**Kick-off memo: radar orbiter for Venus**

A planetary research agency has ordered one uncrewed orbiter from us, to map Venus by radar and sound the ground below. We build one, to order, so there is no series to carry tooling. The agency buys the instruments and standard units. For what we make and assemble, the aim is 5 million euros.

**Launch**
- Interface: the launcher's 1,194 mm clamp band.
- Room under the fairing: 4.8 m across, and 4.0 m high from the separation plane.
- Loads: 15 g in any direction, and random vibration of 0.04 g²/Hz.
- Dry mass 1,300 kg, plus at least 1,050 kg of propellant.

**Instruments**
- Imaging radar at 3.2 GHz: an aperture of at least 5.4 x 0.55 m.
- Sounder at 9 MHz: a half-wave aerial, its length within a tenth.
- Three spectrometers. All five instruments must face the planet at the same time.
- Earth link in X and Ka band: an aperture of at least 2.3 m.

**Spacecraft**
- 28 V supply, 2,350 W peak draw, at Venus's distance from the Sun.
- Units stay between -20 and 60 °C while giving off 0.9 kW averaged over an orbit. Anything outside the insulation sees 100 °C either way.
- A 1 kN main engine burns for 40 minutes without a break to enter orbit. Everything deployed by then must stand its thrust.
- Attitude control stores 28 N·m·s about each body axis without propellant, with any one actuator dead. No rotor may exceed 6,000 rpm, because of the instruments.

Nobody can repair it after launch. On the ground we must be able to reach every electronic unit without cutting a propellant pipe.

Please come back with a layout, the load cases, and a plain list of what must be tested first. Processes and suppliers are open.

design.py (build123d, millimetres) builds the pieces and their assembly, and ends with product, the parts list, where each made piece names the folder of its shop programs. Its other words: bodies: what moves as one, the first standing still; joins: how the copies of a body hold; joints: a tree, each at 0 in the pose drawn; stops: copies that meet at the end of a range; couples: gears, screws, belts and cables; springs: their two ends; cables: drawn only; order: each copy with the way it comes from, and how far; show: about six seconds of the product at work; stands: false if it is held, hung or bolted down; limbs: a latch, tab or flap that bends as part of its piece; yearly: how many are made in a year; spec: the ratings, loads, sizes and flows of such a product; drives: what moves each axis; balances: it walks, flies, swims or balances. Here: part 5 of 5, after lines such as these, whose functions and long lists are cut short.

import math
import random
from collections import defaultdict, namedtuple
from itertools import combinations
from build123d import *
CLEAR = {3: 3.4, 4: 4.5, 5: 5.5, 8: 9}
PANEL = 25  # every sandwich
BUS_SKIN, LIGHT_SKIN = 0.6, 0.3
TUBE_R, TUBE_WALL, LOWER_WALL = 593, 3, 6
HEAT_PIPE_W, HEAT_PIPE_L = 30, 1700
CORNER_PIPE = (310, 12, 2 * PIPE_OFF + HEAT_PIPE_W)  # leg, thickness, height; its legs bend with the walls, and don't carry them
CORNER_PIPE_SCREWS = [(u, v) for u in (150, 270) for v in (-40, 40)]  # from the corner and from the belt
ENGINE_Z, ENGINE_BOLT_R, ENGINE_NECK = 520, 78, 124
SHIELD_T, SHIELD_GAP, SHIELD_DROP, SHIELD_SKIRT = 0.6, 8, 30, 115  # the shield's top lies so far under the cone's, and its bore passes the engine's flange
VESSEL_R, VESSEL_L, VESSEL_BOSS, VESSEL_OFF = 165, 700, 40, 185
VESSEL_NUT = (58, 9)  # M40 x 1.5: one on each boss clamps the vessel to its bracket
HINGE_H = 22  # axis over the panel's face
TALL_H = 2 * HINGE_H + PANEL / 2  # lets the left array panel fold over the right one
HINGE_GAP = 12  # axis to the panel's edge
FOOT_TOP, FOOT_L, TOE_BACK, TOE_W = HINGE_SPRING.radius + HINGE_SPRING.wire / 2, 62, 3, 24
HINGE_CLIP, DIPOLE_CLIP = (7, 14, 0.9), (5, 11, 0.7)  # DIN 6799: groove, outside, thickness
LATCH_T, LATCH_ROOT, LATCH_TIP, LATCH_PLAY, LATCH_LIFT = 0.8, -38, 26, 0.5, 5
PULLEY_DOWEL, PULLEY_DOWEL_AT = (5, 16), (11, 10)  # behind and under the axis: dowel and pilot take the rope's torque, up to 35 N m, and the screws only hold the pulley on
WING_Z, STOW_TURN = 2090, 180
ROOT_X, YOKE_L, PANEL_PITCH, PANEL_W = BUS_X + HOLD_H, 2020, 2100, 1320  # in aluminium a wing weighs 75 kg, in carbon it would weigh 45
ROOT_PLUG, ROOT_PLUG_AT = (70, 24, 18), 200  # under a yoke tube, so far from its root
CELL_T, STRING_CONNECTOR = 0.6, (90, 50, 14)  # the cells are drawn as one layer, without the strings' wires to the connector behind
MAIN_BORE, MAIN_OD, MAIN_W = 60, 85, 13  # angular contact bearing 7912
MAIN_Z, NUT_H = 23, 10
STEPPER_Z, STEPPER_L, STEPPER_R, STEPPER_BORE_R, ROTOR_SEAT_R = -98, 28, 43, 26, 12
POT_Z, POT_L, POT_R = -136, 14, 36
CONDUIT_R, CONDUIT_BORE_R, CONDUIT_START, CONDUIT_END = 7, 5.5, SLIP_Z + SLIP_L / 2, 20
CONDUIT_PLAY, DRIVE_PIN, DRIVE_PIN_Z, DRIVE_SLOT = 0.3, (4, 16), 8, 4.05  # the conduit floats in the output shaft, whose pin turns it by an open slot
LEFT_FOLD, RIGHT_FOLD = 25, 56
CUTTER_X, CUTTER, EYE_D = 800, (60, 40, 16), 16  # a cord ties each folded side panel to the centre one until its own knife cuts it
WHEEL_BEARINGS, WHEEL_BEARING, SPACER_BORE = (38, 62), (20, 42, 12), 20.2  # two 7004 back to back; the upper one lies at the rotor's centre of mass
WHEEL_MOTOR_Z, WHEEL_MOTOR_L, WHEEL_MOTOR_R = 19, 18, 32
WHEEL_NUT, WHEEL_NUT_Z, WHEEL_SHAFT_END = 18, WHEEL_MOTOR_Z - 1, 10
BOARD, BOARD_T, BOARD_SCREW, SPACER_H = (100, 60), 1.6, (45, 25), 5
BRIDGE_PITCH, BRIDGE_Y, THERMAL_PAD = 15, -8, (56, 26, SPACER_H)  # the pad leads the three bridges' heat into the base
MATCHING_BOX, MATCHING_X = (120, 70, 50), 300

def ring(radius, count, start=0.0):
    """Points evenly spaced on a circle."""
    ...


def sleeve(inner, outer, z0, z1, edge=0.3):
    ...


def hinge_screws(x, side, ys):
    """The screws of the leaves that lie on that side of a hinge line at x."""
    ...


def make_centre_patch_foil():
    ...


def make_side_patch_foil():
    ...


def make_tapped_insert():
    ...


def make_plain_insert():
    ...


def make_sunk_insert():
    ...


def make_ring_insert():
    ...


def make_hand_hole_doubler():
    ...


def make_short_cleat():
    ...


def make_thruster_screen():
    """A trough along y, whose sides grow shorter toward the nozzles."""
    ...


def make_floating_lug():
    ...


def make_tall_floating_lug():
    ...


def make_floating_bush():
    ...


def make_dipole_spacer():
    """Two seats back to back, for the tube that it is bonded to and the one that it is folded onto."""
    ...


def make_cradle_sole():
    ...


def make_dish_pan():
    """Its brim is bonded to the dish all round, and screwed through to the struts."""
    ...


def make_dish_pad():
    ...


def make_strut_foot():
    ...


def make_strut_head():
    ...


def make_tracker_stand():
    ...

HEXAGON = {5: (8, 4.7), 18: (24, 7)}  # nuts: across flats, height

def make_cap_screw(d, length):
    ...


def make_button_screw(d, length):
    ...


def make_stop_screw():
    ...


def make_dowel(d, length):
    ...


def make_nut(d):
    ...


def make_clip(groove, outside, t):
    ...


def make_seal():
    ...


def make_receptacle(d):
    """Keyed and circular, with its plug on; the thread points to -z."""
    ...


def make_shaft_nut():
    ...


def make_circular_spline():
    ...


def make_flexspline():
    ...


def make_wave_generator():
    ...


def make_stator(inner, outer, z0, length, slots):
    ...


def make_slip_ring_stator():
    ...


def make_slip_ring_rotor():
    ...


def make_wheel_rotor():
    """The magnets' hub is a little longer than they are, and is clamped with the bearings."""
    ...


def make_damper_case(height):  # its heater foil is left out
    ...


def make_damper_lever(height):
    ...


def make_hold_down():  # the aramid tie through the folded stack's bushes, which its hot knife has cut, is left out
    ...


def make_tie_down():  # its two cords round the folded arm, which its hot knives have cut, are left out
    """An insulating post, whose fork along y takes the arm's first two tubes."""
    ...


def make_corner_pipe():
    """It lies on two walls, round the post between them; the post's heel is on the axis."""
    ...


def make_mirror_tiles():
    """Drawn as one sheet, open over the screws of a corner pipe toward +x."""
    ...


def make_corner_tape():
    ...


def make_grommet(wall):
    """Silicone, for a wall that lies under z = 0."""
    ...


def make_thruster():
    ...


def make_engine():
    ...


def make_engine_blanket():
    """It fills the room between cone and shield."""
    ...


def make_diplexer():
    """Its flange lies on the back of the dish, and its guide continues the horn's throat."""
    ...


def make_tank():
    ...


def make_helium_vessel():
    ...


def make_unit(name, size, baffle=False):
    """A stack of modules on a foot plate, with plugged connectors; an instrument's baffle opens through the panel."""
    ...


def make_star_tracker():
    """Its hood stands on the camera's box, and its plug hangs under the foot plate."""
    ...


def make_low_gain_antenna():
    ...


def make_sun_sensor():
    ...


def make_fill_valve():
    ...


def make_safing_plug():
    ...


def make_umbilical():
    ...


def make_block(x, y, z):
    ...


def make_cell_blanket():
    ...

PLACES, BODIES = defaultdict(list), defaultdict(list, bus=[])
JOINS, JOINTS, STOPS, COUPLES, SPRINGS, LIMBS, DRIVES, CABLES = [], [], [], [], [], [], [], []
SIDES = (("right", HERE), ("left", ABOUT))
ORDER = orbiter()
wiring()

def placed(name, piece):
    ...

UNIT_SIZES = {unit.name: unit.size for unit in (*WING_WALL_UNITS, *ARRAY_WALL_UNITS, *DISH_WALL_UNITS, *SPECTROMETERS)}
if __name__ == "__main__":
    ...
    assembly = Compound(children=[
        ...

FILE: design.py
        *placed("Dish pan", make_dish_pan()),  # Dish pan
        *placed("Dish pad", make_dish_pad()),  # Dish pad
        *placed("Tracker stand", make_tracker_stand()),  # Tracker stand
        *placed("Short cleat", make_short_cleat()),  # Short cleat
        *placed("Hand hole doubler", make_hand_hole_doubler()),  # Hand hole doubler
        *placed("Thruster screen", make_thruster_screen()),  # Thruster screen
        *placed("Centre patch foil", make_centre_patch_foil()),  # Centre patch foil
        *placed("Side patch foil", make_side_patch_foil()),  # Side patch foil
        *placed("Dipole spacer", make_dipole_spacer()),  # Dipole spacer
        *placed("Cradle sole", make_cradle_sole()),  # Cradle sole
        *placed("Strut foot", make_strut_foot()),  # Strut foot
        *placed("Strut head", make_strut_head()),  # Strut head
        *placed("Floating lug", make_floating_lug()),  # Floating lug
        *placed("Tall floating lug", make_tall_floating_lug()),  # Tall floating lug
        *placed("Floating bush", make_floating_bush()),  # Floating bush
        *placed("Screw M3x5", make_cap_screw(3, 5)),  # Screw M3x5
        *placed("Screw M3x8", make_cap_screw(3, 8)),  # Screw M3x8
        *placed("Screw M3x12", make_cap_screw(3, 12)),  # Screw M3x12
        *placed("Screw M3x16", make_cap_screw(3, 16)),  # Screw M3x16
        *placed("Screw M4x10", make_cap_screw(4, 10)),  # Screw M4x10
        *placed("Screw M4x12", make_cap_screw(4, 12)),  # Screw M4x12
        *placed("Screw M4x16", make_cap_screw(4, 16)),  # Screw M4x16
        *placed("Screw M4x30", make_cap_screw(4, 30)),  # Screw M4x30
        *placed("Screw M4x75", make_cap_screw(4, 75)),  # Screw M4x75
        *placed("Screw M5x12", make_cap_screw(5, 12)),  # Screw M5x12
        *placed("Screw M5x16", make_cap_screw(5, 16)),  # Screw M5x16
        *placed("Screw M5x20", make_cap_screw(5, 20)),  # Screw M5x20
        *placed("Screw M5x25", make_cap_screw(5, 25)),  # Screw M5x25
        *placed("Screw M5x30", make_cap_screw(5, 30)),  # Screw M5x30
        *placed("Screw M5x40", make_cap_screw(5, 40)),  # Screw M5x40
        *placed("Screw M8x20", make_cap_screw(8, 20)),  # Screw M8x20
        *placed("Screw M8x30", make_cap_screw(8, 30)),  # Screw M8x30
        *placed("Screw M8x40", make_cap_screw(8, 40)),  # Screw M8x40
        *placed("Screw M8x130", make_cap_screw(8, 130)),  # Screw M8x130
        *placed("Screw M8x140", make_cap_screw(8, 140)),  # Screw M8x140
        *placed("Hinge screw", make_button_screw(5, 35)),  # Hinge screw
        *placed("Hatch screw", make_button_screw(5, 10)),  # Hatch screw
        *placed("Stop screw", make_stop_screw()),  # Stop screw
        *placed("Drive pin", make_dowel(*DRIVE_PIN)),  # Drive pin
        *placed("Pulley dowel", make_dowel(*PULLEY_DOWEL)),  # Pulley dowel
        *placed("Nut M5", make_nut(5)),  # Nut M5
        *placed("Hinge clip", make_clip(*HINGE_CLIP)),  # Hinge clip
        *placed("Dipole clip", make_clip(*DIPOLE_CLIP)),  # Dipole clip
        *placed("Wheel seal", make_seal()),  # Wheel seal
        *placed("Wheel bearing inner", sleeve(WHEEL_BEARING[0] / 2, 15.3, 0, WHEEL_BEARING[2], 0.6)),  # Wheel bearing inner
        *placed("Wheel bearing outer", sleeve(15.6, WHEEL_BEARING[1] / 2, 0, WHEEL_BEARING[2], 0.6)),  # Wheel bearing outer
        *placed("Rotor bearing inner", sleeve(10, 11.9, 0, 7)),  # Rotor bearing inner
        *placed("Rotor bearing outer", sleeve(12.15, 16, 0, 7)),  # Rotor bearing outer
        *placed("Main bearing inner", sleeve(MAIN_BORE / 2, 35, 0, MAIN_W, 0.6)),  # Main bearing inner
        *placed("Main bearing outer", sleeve(35.3, MAIN_OD / 2, 0, MAIN_W, 0.6)),  # Main bearing outer
        *placed("Shaft nut", make_shaft_nut()),  # Shaft nut
        *placed("Circular spline", make_circular_spline()),  # Circular spline
        *placed("Flexspline", make_flexspline()),  # Flexspline
        *placed("Wave generator", make_wave_generator()),  # Wave generator
        *placed("Stepper stator", make_stator(STEPPER_BORE_R, STEPPER_R - 0.03, STEPPER_Z, STEPPER_L, 8)),  # Stepper stator
        *placed("Stepper rotor", sleeve(ROTOR_SEAT_R, STEPPER_BORE_R - 0.25, STEPPER_Z, STEPPER_Z + STEPPER_L)),  # Stepper rotor
        *placed("Wheel stator", make_stator(19, WHEEL_MOTOR_R - 0.03, WHEEL_MOTOR_Z, WHEEL_MOTOR_L, 12)),  # Wheel stator
        *placed("Wheel rotor", make_wheel_rotor()),  # Wheel rotor
        *placed("Slip ring stator", make_slip_ring_stator()),  # Slip ring stator
        *placed("Slip ring rotor", make_slip_ring_rotor()),  # Slip ring rotor
        *placed("Potentiometer case", sleeve(12.1, POT_R - 0.03, POT_Z, POT_Z + POT_L)),  # Potentiometer case
        *placed("Potentiometer wiper", sleeve(CONDUIT_R + 0.05, 12, POT_Z, POT_Z + POT_L)),  # Potentiometer wiper
        *placed("Rotor wave spring", sleeve(13.3, 15.8, 0, 0.7, 0)),  # Rotor wave spring
        *placed("Wheel nut", make_nut(WHEEL_NUT)),  # Wheel nut
        *placed("Tapped insert", make_tapped_insert()),  # Tapped insert
        *placed("Plain insert", make_plain_insert()),  # Plain insert
        *placed("Sunk insert", make_sunk_insert()),  # Sunk insert
        *placed("Ring insert", make_ring_insert()),  # Ring insert
        *placed("Thermal pad", make_block(*THERMAL_PAD)),  # Thermal pad
        *placed("Board spacer", sleeve(1.6, 3, 0, SPACER_H, 0)),  # Board spacer
        *placed("Receptacle", make_receptacle(12)),  # Receptacle
        *placed("Power receptacle", make_receptacle(20)),  # Power receptacle
        *placed("Wing damper case", make_damper_case(HINGE_H)),  # Wing damper case
        *placed("Wing damper lever", make_damper_lever(HINGE_H)),  # Wing damper lever
        *placed("Array damper case", make_damper_case(HINGE_H)),  # Array damper case
        *placed("Array damper lever", make_damper_lever(HINGE_H)),  # Array damper lever
        *placed("Tall damper case", make_damper_case(TALL_H)),  # Tall damper case
        *placed("Tall damper lever", make_damper_lever(TALL_H)),  # Tall damper lever
        *placed("Hold-down", make_hold_down()),  # Hold-down
        *placed("Tie-down", make_tie_down()),  # Tie-down
        *placed("Cord cutter", make_block(*CUTTER)),  # Cord cutter
        *placed("Grommet", make_grommet(TUBE_WALL)),  # Grommet
        *placed("Thick grommet", make_grommet(LOWER_WALL)),  # Thick grommet
        *placed("Purge plug", make_cap_screw(5, 8)),  # Purge plug
        *placed("Fill valve", make_fill_valve()),  # Fill valve
        *placed("Safing plug", make_safing_plug()),  # Safing plug
        *placed("Diplexer", make_diplexer()),  # Diplexer
        *placed("Corner tape", make_corner_tape()),  # Corner tape
        *placed("Heat pipe", make_block(HEAT_PIPE_L, HEAT_PIPE_W, PANEL - 2 * BUS_SKIN)),  # Heat pipe
        *placed("Corner heat pipe", make_corner_pipe()),  # Corner heat pipe
        *placed("Mirror tiles", make_mirror_tiles()),  # Mirror tiles
        *placed("Thruster", make_thruster()),  # Thruster
        *placed("Engine", make_engine()),  # Engine
        *placed("Engine blanket", make_engine_blanket()),  # Engine blanket
        *placed("Shield spacer", sleeve(CLEAR[5] / 2, 6, 0, SHIELD_GAP, 0)),  # Shield spacer
        *placed("Propellant tank", make_tank()),  # Propellant tank
        *placed("Helium vessel", make_helium_vessel()),  # Helium vessel
        *placed("Vessel nut", sleeve(VESSEL_BOSS / 2, VESSEL_NUT[0] / 2, 0, VESSEL_NUT[1], 1)),  # Vessel nut
        *placed("Low-gain antenna", make_low_gain_antenna()),  # Low-gain antenna
        *placed("Sun sensor", make_sun_sensor()),  # Sun sensor
        *placed("Umbilical", make_umbilical()),  # Umbilical
        *placed("Right cell blanket", make_cell_blanket()),  # Right cell blanket
        *placed("Left cell blanket", make_cell_blanket()),  # Left cell blanket
        *placed("String connector", make_block(*STRING_CONNECTOR)),  # String connector
        *placed("Root plug", make_block(*ROOT_PLUG)),  # Root plug
        *placed("Matching box", make_unit("Matching box", MATCHING_BOX)),  # Matching box
        *placed("Star tracker", make_star_tracker()),  # Star tracker
        *placed("Battery", make_unit("Battery", UNIT_SIZES["Battery"])),  # Battery
        *placed("Radar electronics", make_unit("Radar electronics", UNIT_SIZES["Radar electronics"])),  # Radar electronics
        *placed("Computer", make_unit("Computer", UNIT_SIZES["Computer"])),  # Computer
        *placed("Gyro unit", make_unit("Gyro unit", UNIT_SIZES["Gyro unit"])),  # Gyro unit
        *placed("Tube amplifier", make_unit("Tube amplifier", UNIT_SIZES["Tube amplifier"])),  # Tube amplifier
        *placed("Transponder", make_unit("Transponder", UNIT_SIZES["Transponder"])),  # Transponder
        *placed("Power unit", make_unit("Power unit", UNIT_SIZES["Power unit"])),  # Power unit
        *placed("Mass memory", make_unit("Mass memory", UNIT_SIZES["Mass memory"])),  # Mass memory
        *placed("Interface unit", make_unit("Interface unit", UNIT_SIZES["Interface unit"])),  # Interface unit
        *placed("Sounder electronics", make_unit("Sounder electronics", UNIT_SIZES["Sounder electronics"])),  # Sounder electronics
        *placed("Pressure regulator", make_unit("Pressure regulator", UNIT_SIZES["Pressure regulator"])),  # Pressure regulator
        *placed("Valve unit", make_unit("Valve unit", UNIT_SIZES["Valve unit"])),  # Valve unit
        *placed("Oscillator", make_unit("Oscillator", UNIT_SIZES["Oscillator"])),  # Oscillator
        *placed("Infrared spectrometer", make_unit("Infrared spectrometer", UNIT_SIZES["Infrared spectrometer"], baffle=True)),  # Infrared spectrometer
        *placed("Emissivity mapper", make_unit("Emissivity mapper", UNIT_SIZES["Emissivity mapper"], baffle=True)),  # Emissivity mapper
        *placed("Ultraviolet spectrometer", make_unit("Ultraviolet spectrometer", UNIT_SIZES["Ultraviolet spectrometer"], baffle=True)),  # Ultraviolet spectrometer
    ])

# ---------------------------------------------------------------- the product

BAR, STRONG, SHEET = "aluminium 6061-T6", "aluminium 7075-T6", "aluminium 5052-H32"
BARE, GREY, DARK, WHITE, CARBON, BOXES = "aluminium", "#8b8e88 paint", "#3a3b38 paint", "#f6f5f0 paint", "#70726e paint", "#232326 paint"
COPPER, BROWN, CREAM, WING_BACK, FOIL = "#54301c paint", "#7d5c3e paint", "#e6dcc8 plastic", "#8c8a7e paint", "#8f928b plastic"
CORE, WING_CORE, BROWN_CORE = "#b5b2a6 plastic", "#8c8a7e plastic", "#5a4632 plastic"


def made(folder, material, finish, **more):
    return {"folder": folder, "material": material, "finish": finish, **more}


def bought(name, finish, grams, **more):
    return {"bought": name, "finish": finish, "grams": grams, **more}


def thread(male, d, pitch, z0, z1, at=(0, 0)):
    return {"male": male, "d": d, "pitch": pitch, "from": [*at, z0], "to": [*at, z1]}


def pose(wings=0, fold=0.0, tubes=0, spin=0):
    moves = {f"wheel {k}": spin * (-1) ** k for k in (1, 2, 3, 4)} | {"right wing": wings, "left wing": -wings}
    for side, _ in SIDES:
        moves |= {f"{side} root": 90 * fold} | {f"{side} dipole {k}": 180 * (k <= tubes) for k in (1, 2, 3, 4)}
    return moves


def latches(lift, of=""):
    return {limb["name"]: lift for limb in LIMBS if limb["name"].startswith(of)}


def corner_pipe_threads():
    ends = [((u, 0), (u, CORNER_PIPE[1]), z) for u, z in CORNER_PIPE_SCREWS]
    return [thread(False, 5, 0.8, 0, 0) | {"from": [*a[::way], z], "to": [*b[::way], z]} for a, b, z in ends for way in (1, -1)]


def foot_threads(height):
    return [thread(False, 5, 0.8, -height, -FOOT_TOP, at) for at in hinge_screws(0, -1, [0])]


product = {
    "name": "Venus orbiter spacecraft",
    "yearly": 1,
    "pieces": {
        "Launch ring": made("launch_ring", "aluminium 2219-T851", BARE),
        "Lower tube": made("lower_tube", BAR, BARE),
        "Tube ring": made("tube_ring", BAR, BARE),
        "Central tube": made("central_tube", BAR, BARE),
        "Vessel bracket": made("vessel_bracket", BAR, BARE),
        "Wheel stand": made("wheel_stand", SHEET, BARE),
        "Wheel cover": made("wheel_cover", SHEET, BARE),
        "Driver lid": made("driver_lid", SHEET, BARE),
        "Slot plate": made("slot_plate", SHEET, BARE),
        "Corner post": made("corner_post", BAR, BARE),
        "Long rail": made("long_rail", BAR, BARE),
        "Short rail": made("short_rail", BAR, BARE),
        "Long cleat": made("long_cleat", BAR, BARE),
        "Web channel": made("web_channel", BAR, BARE),
        "Stack bush": made("stack_bush", BAR, BARE),
        "Wheel base": made("wheel_base", BAR, BARE),
        "Horn": made("horn", BAR, BARE),
        "Dipole tip": made("dipole_tip", BAR, BARE),
        "Cable conduit": made("cable_conduit", BAR, BARE),
        "Hinge pulley": made("hinge_pulley", BAR, BARE),
        "Root pulley": made("root_pulley", BAR, BARE),
        "Lower deck skin": made("lower_deck_skin", BAR, GREY),
        "Lower deck core": made("lower_deck_core", "foam", CORE),
        "Top deck skin": made("top_deck_skin", BAR, GREY),
        "Top deck core": made("top_deck_core", "foam", CORE),
        "Wing wall skin": made("wing_wall_skin", BAR, GREY),
        "Wing wall core": made("wing_wall_core", "foam", CORE),
        "Array wall skin": made("array_wall_skin", BAR, GREY),
        "Array wall core": made("array_wall_core", "foam", CORE),
        "Dish wall skin": made("dish_wall_skin", BAR, GREY),
        "Dish wall core": made("dish_wall_core", "foam", CORE),
        "Wide web skin": made("wide_web_skin", BAR, GREY),
        "Wide web core": made("wide_web_core", "foam", CORE),
        "Narrow web skin": made("narrow_web_skin", BAR, GREY),
        "Narrow web core": made("narrow_web_core", "foam", CORE),
        "Solar panel skin": made("solar_panel_skin", SHEET, WING_BACK),
        "Solar panel core": made("solar_panel_core", "foam", WING_CORE),
        "Array centre skin": made("array_centre_skin", SHEET, BROWN),
        "Array centre core": made("array_centre_core", "foam", BROWN_CORE),
        "Array side skin": made("array_side_skin", SHEET, BROWN),
        "Array side core": made("array_side_core", "foam", BROWN_CORE),
        "Centre patch film": made("centre_patch_film", "PET", CREAM),
        "Side patch film": made("side_patch_film", "PET", CREAM),
        "Front blanket": made("front_blanket", "fabric", FOIL),
        "Back blanket": made("back_blanket", "fabric", FOIL),
        "Right blanket": made("right_blanket", "fabric", FOIL),
        "Left blanket": made("left_blanket", "fabric", FOIL),
        "Top blanket": made("top_blanket", "fabric", FOIL),
        "Lower blanket": made("lower_blanket", "fabric", FOIL),
        "Thruster bracket": made("thruster_bracket", BAR, DARK),
        "Feed bracket": made("feed_bracket", BAR, DARK),
        "Driver box": made("driver_box", BAR, DARK),
        "Drive housing": made("drive_housing", STRONG, DARK),
        "Bearing cap": made("bearing_cap", STRONG, DARK),
        "Root bracket": made("root_bracket", STRONG, DARK),
        "Array bracket": made("array_bracket", STRONG, DARK),
        "Bearing plate": made("bearing_plate", STRONG, BARE),
        "Motor housing": made("motor_housing", STRONG, BARE),
        "Slip ring housing": made("slip_ring_housing", STRONG, BARE),
        "Bearing post": made("bearing_post", STRONG, BARE),
        "Hinge fork": made("hinge_fork", STRONG, BARE),
        "Hinge lug": made("hinge_lug", STRONG, BARE),
        "Tall fork": made("tall_fork", STRONG, BARE),
        "Tall lug": made("tall_lug", STRONG, BARE),
        "Dipole fork": made("dipole_fork", STRONG, BARE),
        "Dipole lug": made("dipole_lug", STRONG, BARE),
        "Output shaft": made("output_shaft", "titanium grade 2", "titanium", threads=[thread(True, MAIN_BORE, 1.5, MAIN_Z - NUT_H - 1, MAIN_Z - 2)]),
        "Engine cone": made("engine_cone", "titanium grade 2", "titanium"),
        "Lead liner": made("lead_liner", "PTFE", "white plastic"),
        "Pipe liner": made("pipe_liner", "PTFE", "white plastic"),
        "Harness liner": made("harness_liner", "PTFE", "white plastic"),
        "Rotor shaft": made("rotor_shaft", "stainless steel 303", "stainless steel"),
        "Wheel shaft": made("wheel_shaft", "stainless steel 303", "stainless steel"),
        "Bearing spacer": made("bearing_spacer", "stainless steel 303", "stainless steel"),
        "Flywheel": made("flywheel", "stainless steel 303", "stainless steel"),
        "Hinge pin": made("hinge_pin", "stainless steel 303", "stainless steel"),
        "Dipole pin": made("dipole_pin", "stainless steel 303", "stainless steel"),
        "Yoke root": made("yoke_root", STRONG, CARBON),
        "Yoke end": made("yoke_end", STRONG, CARBON),
        "Yoke corner": made("yoke_corner", STRONG, CARBON),
        "Yoke saddle": made("yoke_saddle", STRONG, CARBON),
        "Yoke tube": made("yoke_tube", BAR, CARBON),
        "Yoke brace": made("yoke_brace", BAR, CARBON),
        "Dipole tube": made("dipole_tube", BAR, CARBON),
        "Hinge bush": made("hinge_bush", "phosphor bronze", "bronze"),
        "Dipole bush": made("dipole_bush", "phosphor bronze", "bronze"),
        "Hinge spring": made("hinge_spring", "stainless spring steel 301", "stainless steel"),
        "Left array spring": made("left_array_spring", "stainless spring steel 301", "stainless steel"),
        "Right array spring": made("right_array_spring", "stainless spring steel 301", "stainless steel"),
        "Dipole spring": made("dipole_spring", "stainless spring steel 301", "stainless steel"),
        "Hinge latch": made("hinge_latch", "stainless spring steel 301", "stainless steel", flexible=True),
        "Dipole latch": made("dipole_latch", "stainless spring steel 301", "stainless steel", flexible=True),
        "Cradle": made("cradle", SHEET, COPPER),
        "Cradle foot": made("cradle_foot", BAR, COPPER),
        "Root insulator": made("root_insulator", "phenolic laminate", "#7a4520 plastic"),
        "Feed body": made("feed_body", BAR, WHITE),
        "Dish": made("dish", SHEET, WHITE),
        "Subreflector": made("subreflector", SHEET, WHITE),
        "Bipod": made("bipod", BAR, WHITE),
        "Dish strut": made("dish_strut", BAR, WHITE),
        "Wheel board": made("wheel_board", "FR4", "green plastic"),
        "Stepper board": made("stepper_board", "FR4", "green plastic"),
        "Thruster panel skin": made("thruster_panel_skin", BAR, GREY),
        "Thruster panel core": made("thruster_panel_core", "foam", CORE),
        "Centre patch spacer": made("centre_patch_spacer", "foam", CREAM),
        "Side patch spacer": made("side_patch_spacer", "foam", CREAM),
        "Hold-down ring": made("hold_down_ring", BAR, BARE),
        "Hatch ring": made("hatch_ring", BAR, BARE),
        "Hatch cover": made("hatch_cover", SHEET, BARE),
        "Insert bar": made("insert_bar", BAR, BARE),
        "Corner block": made("corner_block", BAR, BARE),
        "Engine shield": made("engine_shield", "titanium grade 2", "titanium"),
        "Dish pan": made("dish_pan", SHEET, WHITE),
        "Dish pad": made("dish_pad", SHEET, BARE),
        "Tracker stand": made("tracker_stand", SHEET, BARE),
        "Short cleat": made("short_cleat", BAR, BARE),
        "Hand hole doubler": made("hand_hole_doubler", BAR, BARE),
        "Thruster screen": made("thruster_screen", "titanium grade 2", DARK),
        "Centre patch foil": made("centre_patch_foil", "copper", "copper"),
        "Side patch foil": made("side_patch_foil", "copper", "copper"),
        "Dipole spacer": made("dipole_spacer", BAR, CARBON),
        "Cradle sole": made("cradle_sole", BAR, COPPER),
        "Strut foot": made("strut_foot", BAR, BARE),
        "Strut head": made("strut_head", BAR, BARE),
        "Floating lug": made("floating_lug", STRONG, BARE),
        "Tall floating lug": made("tall_floating_lug", STRONG, BARE),
        "Floating bush": made("floating_bush", "phosphor bronze", "bronze"),
        "Screw M3x5": {"bought": "ISO4762 M3x5"},
        "Screw M3x8": {"bought": "ISO4762 M3x8"},
        "Screw M3x12": {"bought": "ISO4762 M3x12"},
        "Screw M3x16": {"bought": "ISO4762 M3x16"},
        "Screw M4x10": {"bought": "ISO4762 M4x10"},
        "Screw M4x12": {"bought": "ISO4762 M4x12"},
        "Screw M4x16": {"bought": "ISO4762 M4x16"},
        "Screw M4x30": {"bought": "ISO4762 M4x30"},
        "Screw M4x75": {"bought": "ISO4762 M4x75"},
        "Screw M5x12": {"bought": "ISO4762 M5x12"},
        "Screw M5x16": {"bought": "ISO4762 M5x16"},
        "Screw M5x20": {"bought": "ISO4762 M5x20"},
        "Screw M5x25": {"bought": "ISO4762 M5x25"},
        "Screw M5x30": {"bought": "ISO4762 M5x30"},
        "Screw M5x40": {"bought": "ISO4762 M5x40"},
        "Screw M8x20": {"bought": "ISO4762 M8x20"},
        "Screw M8x30": {"bought": "ISO4762 M8x30"},
        "Screw M8x40": {"bought": "ISO4762 M8x40"},
        "Screw M8x130": {"bought": "ISO4762 M8x130"},
        "Screw M8x140": {"bought": "ISO4762 M8x140"},
        "Hinge screw": {"bought": "ISO7380 M5x35"},
        "Hatch screw": {"bought": "ISO7380 M5x10"},
        "Stop screw": {"bought": "ISO4017 M5x10"},
        "Drive pin": {"bought": "ISO2338 4x16"},
        "Pulley dowel": {"bought": "ISO2338 5x16"},
        "Nut M5": {"bought": "ISO4032 M5"},
        "Hinge clip": {"bought": "DIN6799 7"},
        "Dipole clip": {"bought": "DIN6799 5"},
        "Wheel seal": {"bought": "ORING 263.5x3"},
        "Wheel bearing inner": bought("angular contact ball bearing 7004, 20 x 42 x 12, matched for light preload", "steel", 25),
        "Wheel bearing outer": bought("angular contact ball bearing 7004, 20 x 42 x 12, matched for light preload", "steel", 42),
        "Rotor bearing inner": {"bought": "BEARING 6804"},
        "Rotor bearing outer": {"bought": "BEARING 6804"},
        "Main bearing inner": bought("angular contact ball bearing 7912, 60 x 85 x 13", "steel", 80),
        "Main bearing outer": bought("angular contact ball bearing 7912, 60 x 85 x 13", "steel", 120),
        "Shaft nut": bought("precision lock nut M60x1.5", "steel", 105, threads=[thread(False, MAIN_BORE, 1.5, 0, NUT_H)]),
        "Circular spline": bought("strain wave gear set, size 25, 200:1", "steel", 190),
        "Flexspline": bought("strain wave gear set, size 25, 200:1", "steel", 90),
        "Wave generator": bought("strain wave gear set, size 25, 200:1", "steel", 140),
        "Stepper stator": bought("frameless hybrid stepper motor 1.5 deg, 28 V 14 W, 0.4 N m", "copper", 650),
        "Stepper rotor": bought("frameless hybrid stepper motor 1.5 deg, 28 V 14 W, 0.4 N m", "steel", 340),
        "Wheel stator": bought("frameless brushless motor, 8 poles, with Hall encoder, 28 V 130 W, 0.2 N m", "copper", 240),
        "Wheel rotor": bought("frameless brushless motor, 8 poles, with Hall encoder, 28 V 130 W, 0.2 N m", "steel", 100),
        "Slip ring stator": bought("through-bore slip ring, 12 ways, 100 V 20 A", "black plastic", 330),
        "Slip ring rotor": bought("through-bore slip ring, 12 ways, 100 V 20 A", "gold", 110),
        "Potentiometer case": bought("hollow-shaft potentiometer, two tracks, 5 V", "blue plastic", 85),
        "Potentiometer wiper": bought("hollow-shaft potentiometer, two tracks, 5 V", "brass", 20),
        "Rotor wave spring": bought("wave spring washer 26.6 x 31.6", "steel", 1),
        "Wheel nut": bought("self-locking thin nut M18x1", "steel", 14, threads=[thread(False, WHEEL_NUT, 1, 0, HEXAGON[WHEEL_NUT][1])]),
        "Tapped insert": bought("potted sandwich insert, through, M5", "aluminium", 17, threads=[thread(False, 5, 0.8, 0, PANEL)]),
        "Plain insert": bought("potted sandwich insert, through, 5.5 clear", "aluminium", 17),
        "Sunk insert": bought("potted sandwich insert, counterbored for M5", "aluminium", 16),
        "Ring insert": bought("potted sandwich insert, counterbored for M8", "aluminium", 28),
        "Thermal pad": bought("self-adhesive thermal pad 6 W/mK, 56 x 26 x 5", "grey plastic", 22, material="silicone"),
        "Board spacer": bought("spacer 6 x 3.2 x 5", "aluminium", 0.3),
        "Receptacle": bought("keyed hermetic receptacle M12x1 with plug, 12 ways, 8 A", "nickel", 30, threads=[thread(True, 12, 1, 0, -6)]),
        "Power receptacle": bought("keyed receptacle M20x1.5 with plug, 12 ways, 23 A", "nickel", 70, threads=[thread(True, 20, 1.5, 0, -6)]),
        "Wing damper case": bought("rotary viscous damper, 300 N m s/rad", "steel", 260, threads=foot_threads(HINGE_H)),
        "Wing damper lever": bought("rotary viscous damper, 300 N m s/rad", "steel", 120, threads=foot_threads(HINGE_H)),
        "Array damper case": bought("rotary viscous damper, 80 N m s/rad", "steel", 260, threads=foot_threads(HINGE_H)),
        "Array damper lever": bought("rotary viscous damper, 80 N m s/rad", "steel", 120, threads=foot_threads(HINGE_H)),
        "Tall damper case": bought("rotary viscous damper on tall feet, 80 N m s/rad", "steel", 420, threads=foot_threads(TALL_H)),
        "Tall damper lever": bought("rotary viscous damper on tall feet, 80 N m s/rad", "steel", 280, threads=foot_threads(TALL_H)),
        "Hold-down": bought("hold-down with hot-knife release on a hollow conical foot, 20 kN, 28 V", GREY, 1000),
        "Tie-down": bought("tie-cord fork with two hot-knife releases, 1 kN, 28 V", "#7a4520 plastic", 600),
        "Cord cutter": bought("tie cord with hot-knife release, 300 N, 28 V", BROWN, 80),
        "Grommet": bought("silicone grommet, bore 18, hole 25, wall 3", "grey plastic", 3, material="silicone"),
        "Thick grommet": bought("silicone grommet, bore 18, hole 25, wall 6", "grey plastic", 4, material="silicone"),
        "Purge plug": bought("self-sealing screw M5x8 with O-ring", "stainless steel", 3, threads=[thread(True, 5, 0.8, 0, -8)]),
        "Fill valve": bought("fill and drain valve 1/4 inch with sealing cap, 310 bar", "titanium", 280),
        "Safing plug": bought("skin connector with safing and arming plug, 28 V 10 A", "nickel", 300),
        "Diplexer": bought("X and Ka band feed transition with polariser and diplexer, guide 26", BARE, 700),
        "Corner tape": bought("self-adhesive aluminised polyimide tape, 45 wide", "#b4b6b0 plastic", 30, flexible=True),
        "Heat pipe": bought("twin-bore ammonia heat pipe 30 x 24", "aluminium", 1900),
        "Corner heat pipe": bought("corner heat pipe, two ammonia bores in an L-shaped saddle 310 x 310 x 174", "aluminium", 2000, threads=corner_pipe_threads()),
        "Mirror tiles": bought("silvered glass radiator tiles, laid as a field of 800 x 420", "chrome", 170),
        "Thruster": bought("bipropellant thruster 20 N with its valves, valve heater and heat shield", "#4a4a48 paint", 680),
        "Engine": bought("bipropellant main engine 1 kN with its valves", "#55524e paint", 9000, threads=[thread(False, 5, 0.8, 0, -12, at) for at in ring(ENGINE_BOLT_R, 6)]),
        "Engine blanket": bought("high-temperature blanket of twenty metal foils and silica cloth, 17 thick, 1000 C", "titanium", 2600),
        "Shield spacer": bought("ceramic spacer 12 x 5.5 x 8", "white plastic", 2),
        "Propellant tank": bought("titanium propellant tank 550 l, 22 bar, with foil heaters 28 V 25 W and thermistors", "titanium", 45000),
        "Helium vessel": bought("overwrapped helium vessel 38 l, 310 bar", "black plastic", 13000,
                                threads=[thread(True, VESSEL_BOSS, 1.5, s * (VESSEL_L / 2 + 20), s * (VESSEL_L / 2 + 7)) for s in (-1, 1)]),
        "Vessel nut": bought("lock nut M40x1.5", "steel", 85, threads=[thread(False, VESSEL_BOSS, 1.5, 0, VESSEL_NUT[1])]),
        "Low-gain antenna": bought("X-band low-gain antenna", GREY, 350),
        "Sun sensor": bought("hemispherical Sun sensor, 5 V", GREY, 250),
        "Umbilical": bought("umbilical connector with separation switch on its post, 28 V 10 A", GREY, 550),
        "Right cell blanket": bought("triple-junction solar cells and mirrors, laid in strings, 100 V 500 W", "#c9b48a plastic", 3300),
        "Left cell blanket": bought("triple-junction solar cells and mirrors, laid in strings, 100 V 500 W", "#949b9c plastic", 3300),
        "String connector": bought("blocking diodes with keyed connectors, 100 V 20 A", "black plastic", 90),
        "Root plug": bought("keyed in-line plug and socket with crimp contacts, 100 V 20 A", "black plastic", 60),
        "Matching box": bought("dipole matching network, 9 MHz, 200 W", COPPER, 900),
        "Star tracker": bought("star tracker with baffle, 28 V 8 W", BOXES, 3000),
        "Battery": bought("lithium-ion battery 28 V 170 Ah with protection, heaters and thermistors", BOXES, 42000),
        "Radar electronics": bought("S-band radar transmitter and receiver, 28 V 700 W", BOXES, 52000),
        "Computer": bought("on-board computer, 28 V 35 W", BOXES, 14000),
        "Gyro unit": bought("fibre-optic gyro unit with accelerometers, 28 V 25 W", BOXES, 4500),
        "Tube amplifier": bought("X and Ka band travelling-wave amplifier, 28 V 230 W", BOXES, 9000),
        "Transponder": bought("deep-space transponder, 28 V 40 W", BOXES, 4500),
        "Power unit": bought("power unit 28 V 3 kW with latching current limiters", BOXES, 36000),
        "Mass memory": bought("mass memory 8 Tbit, 28 V 60 W", BOXES, 16000),
        "Interface unit": bought("remote interface unit with valve, heater and release drivers, 28 V 40 W", BOXES, 18000),
        "Sounder electronics": bought("radar sounder transmitter and receiver, 28 V 200 W", BOXES, 13000),
        "Pressure regulator": bought("helium regulator with valves and filters", BOXES, 9000),
        "Valve unit": bought("propellant isolation valves, filters and manifolds", BOXES, 14000),
        "Oscillator": bought("ultra-stable oscillator, 28 V 6 W", BOXES, 2000),
        "Infrared spectrometer": bought("high-resolution infrared spectrometer, 28 V 30 W", "gold", 28000),
        "Emissivity mapper": bought("near-infrared emissivity mapper, 28 V 15 W", "gold", 12000),
        "Ultraviolet spectrometer": bought("ultraviolet spectrometer, 28 V 12 W", "gold", 9000),
    },
    "bodies": BODIES,
    "joins": JOINS,
    "joints": JOINTS,
    "stops": STOPS,
    "couples": COUPLES,
    "drives": DRIVES,
    "springs": SPRINGS,
    "limbs": LIMBS,
    # Supply: each wing gives 100 V, 15 A through its string connectors, slip ring and power receptacle to the power unit. That makes the
    # 28 V, 107 A rail, which the two batteries back, and feeds every box through a current limiter; each such cable also carries the command bus.
    # Wheel motors and Hall encoders: a wheel board in each base (28 V, 5 A; 3.3 V, 0.1 A), fed through the wheel's receptacle.
    # Wing steppers and potentiometers: a stepper board in each driver box (28 V, 0.5 A a phase; 3.3 V, 0.1 A). Detent torque stands for a brake.
    # Thrusters, engine, isolation valves, regulator, heaters, hold-downs, tie-downs and cord cutters: the interface unit (28 V, 1 A each), which also reads the Sun sensors.
    # Star trackers and gyros report to the computers. The umbilicals feed the power unit on the pad, and their switches bar all releases until separation.
    # There is no stop button: the safing plug on the dish wall cuts all drives, valves and releases. Returns and shields meet the structure at the power unit.
    "cables": CABLES,
    "order": ORDER,
    "show": [
        {"move": latches(LATCH_LIFT, ("array left", "array right")), "seconds": 0.1},
        {"move": {"array left": -LEFT_FOLD, "array right": -RIGHT_FOLD, **pose(spin=360)}, "seconds": 0.9},
        {"move": {**latches(0), **pose(wings=70, spin=720)}, "seconds": 0.8},
        {"move": {**latches(LATCH_LIFT), **pose(STOW_TURN, tubes=1, spin=1080)}, "seconds": 0.8},
        {"move": {"array right": 180 - RIGHT_FOLD, **pose(STOW_TURN, tubes=2, spin=1440)}, "seconds": 0.7},
        {"move": {"array left": 180 - LEFT_FOLD, **pose(STOW_TURN, 0.5, 3, 1800)}, "seconds": 0.7},
        {"move": {"array root": 90, **pose(STOW_TURN, 1, 4, 2160)}, "seconds": 0.7},
        {"move": {"array root": 0, **pose(STOW_TURN, 0.5, 3, 2520)}, "seconds": 0.7},
        {"move": {"array left": 0, **pose(STOW_TURN, tubes=2, spin=2880)}, "seconds": 0.7},
        {"move": {"array right": 0, **pose(STOW_TURN, tubes=1, spin=3240)}, "seconds": 0.7},
        {"move": {**latches(0), **pose(spin=3600)}, "seconds": 0.8},
    ],
    "balances": True,  # it flies: hinges and wing bearings carry the open booms under the engine's thrust, and on the ground a rig carries them
    "stands": False,
    "spec": {
        "grams": 1300000,
        "size": [2 * (ROOT_X + YOKE_L + 3 * PANEL_PITCH - HINGE_GAP), None, None],
        "volts": 28,
        "watts": 2350,  # the peak draw
        "celsius": [-20, 60],
        "g2_per_hz": 0.04,  # at launch, with the booms folded
        "rpm": 6000,
    },
}
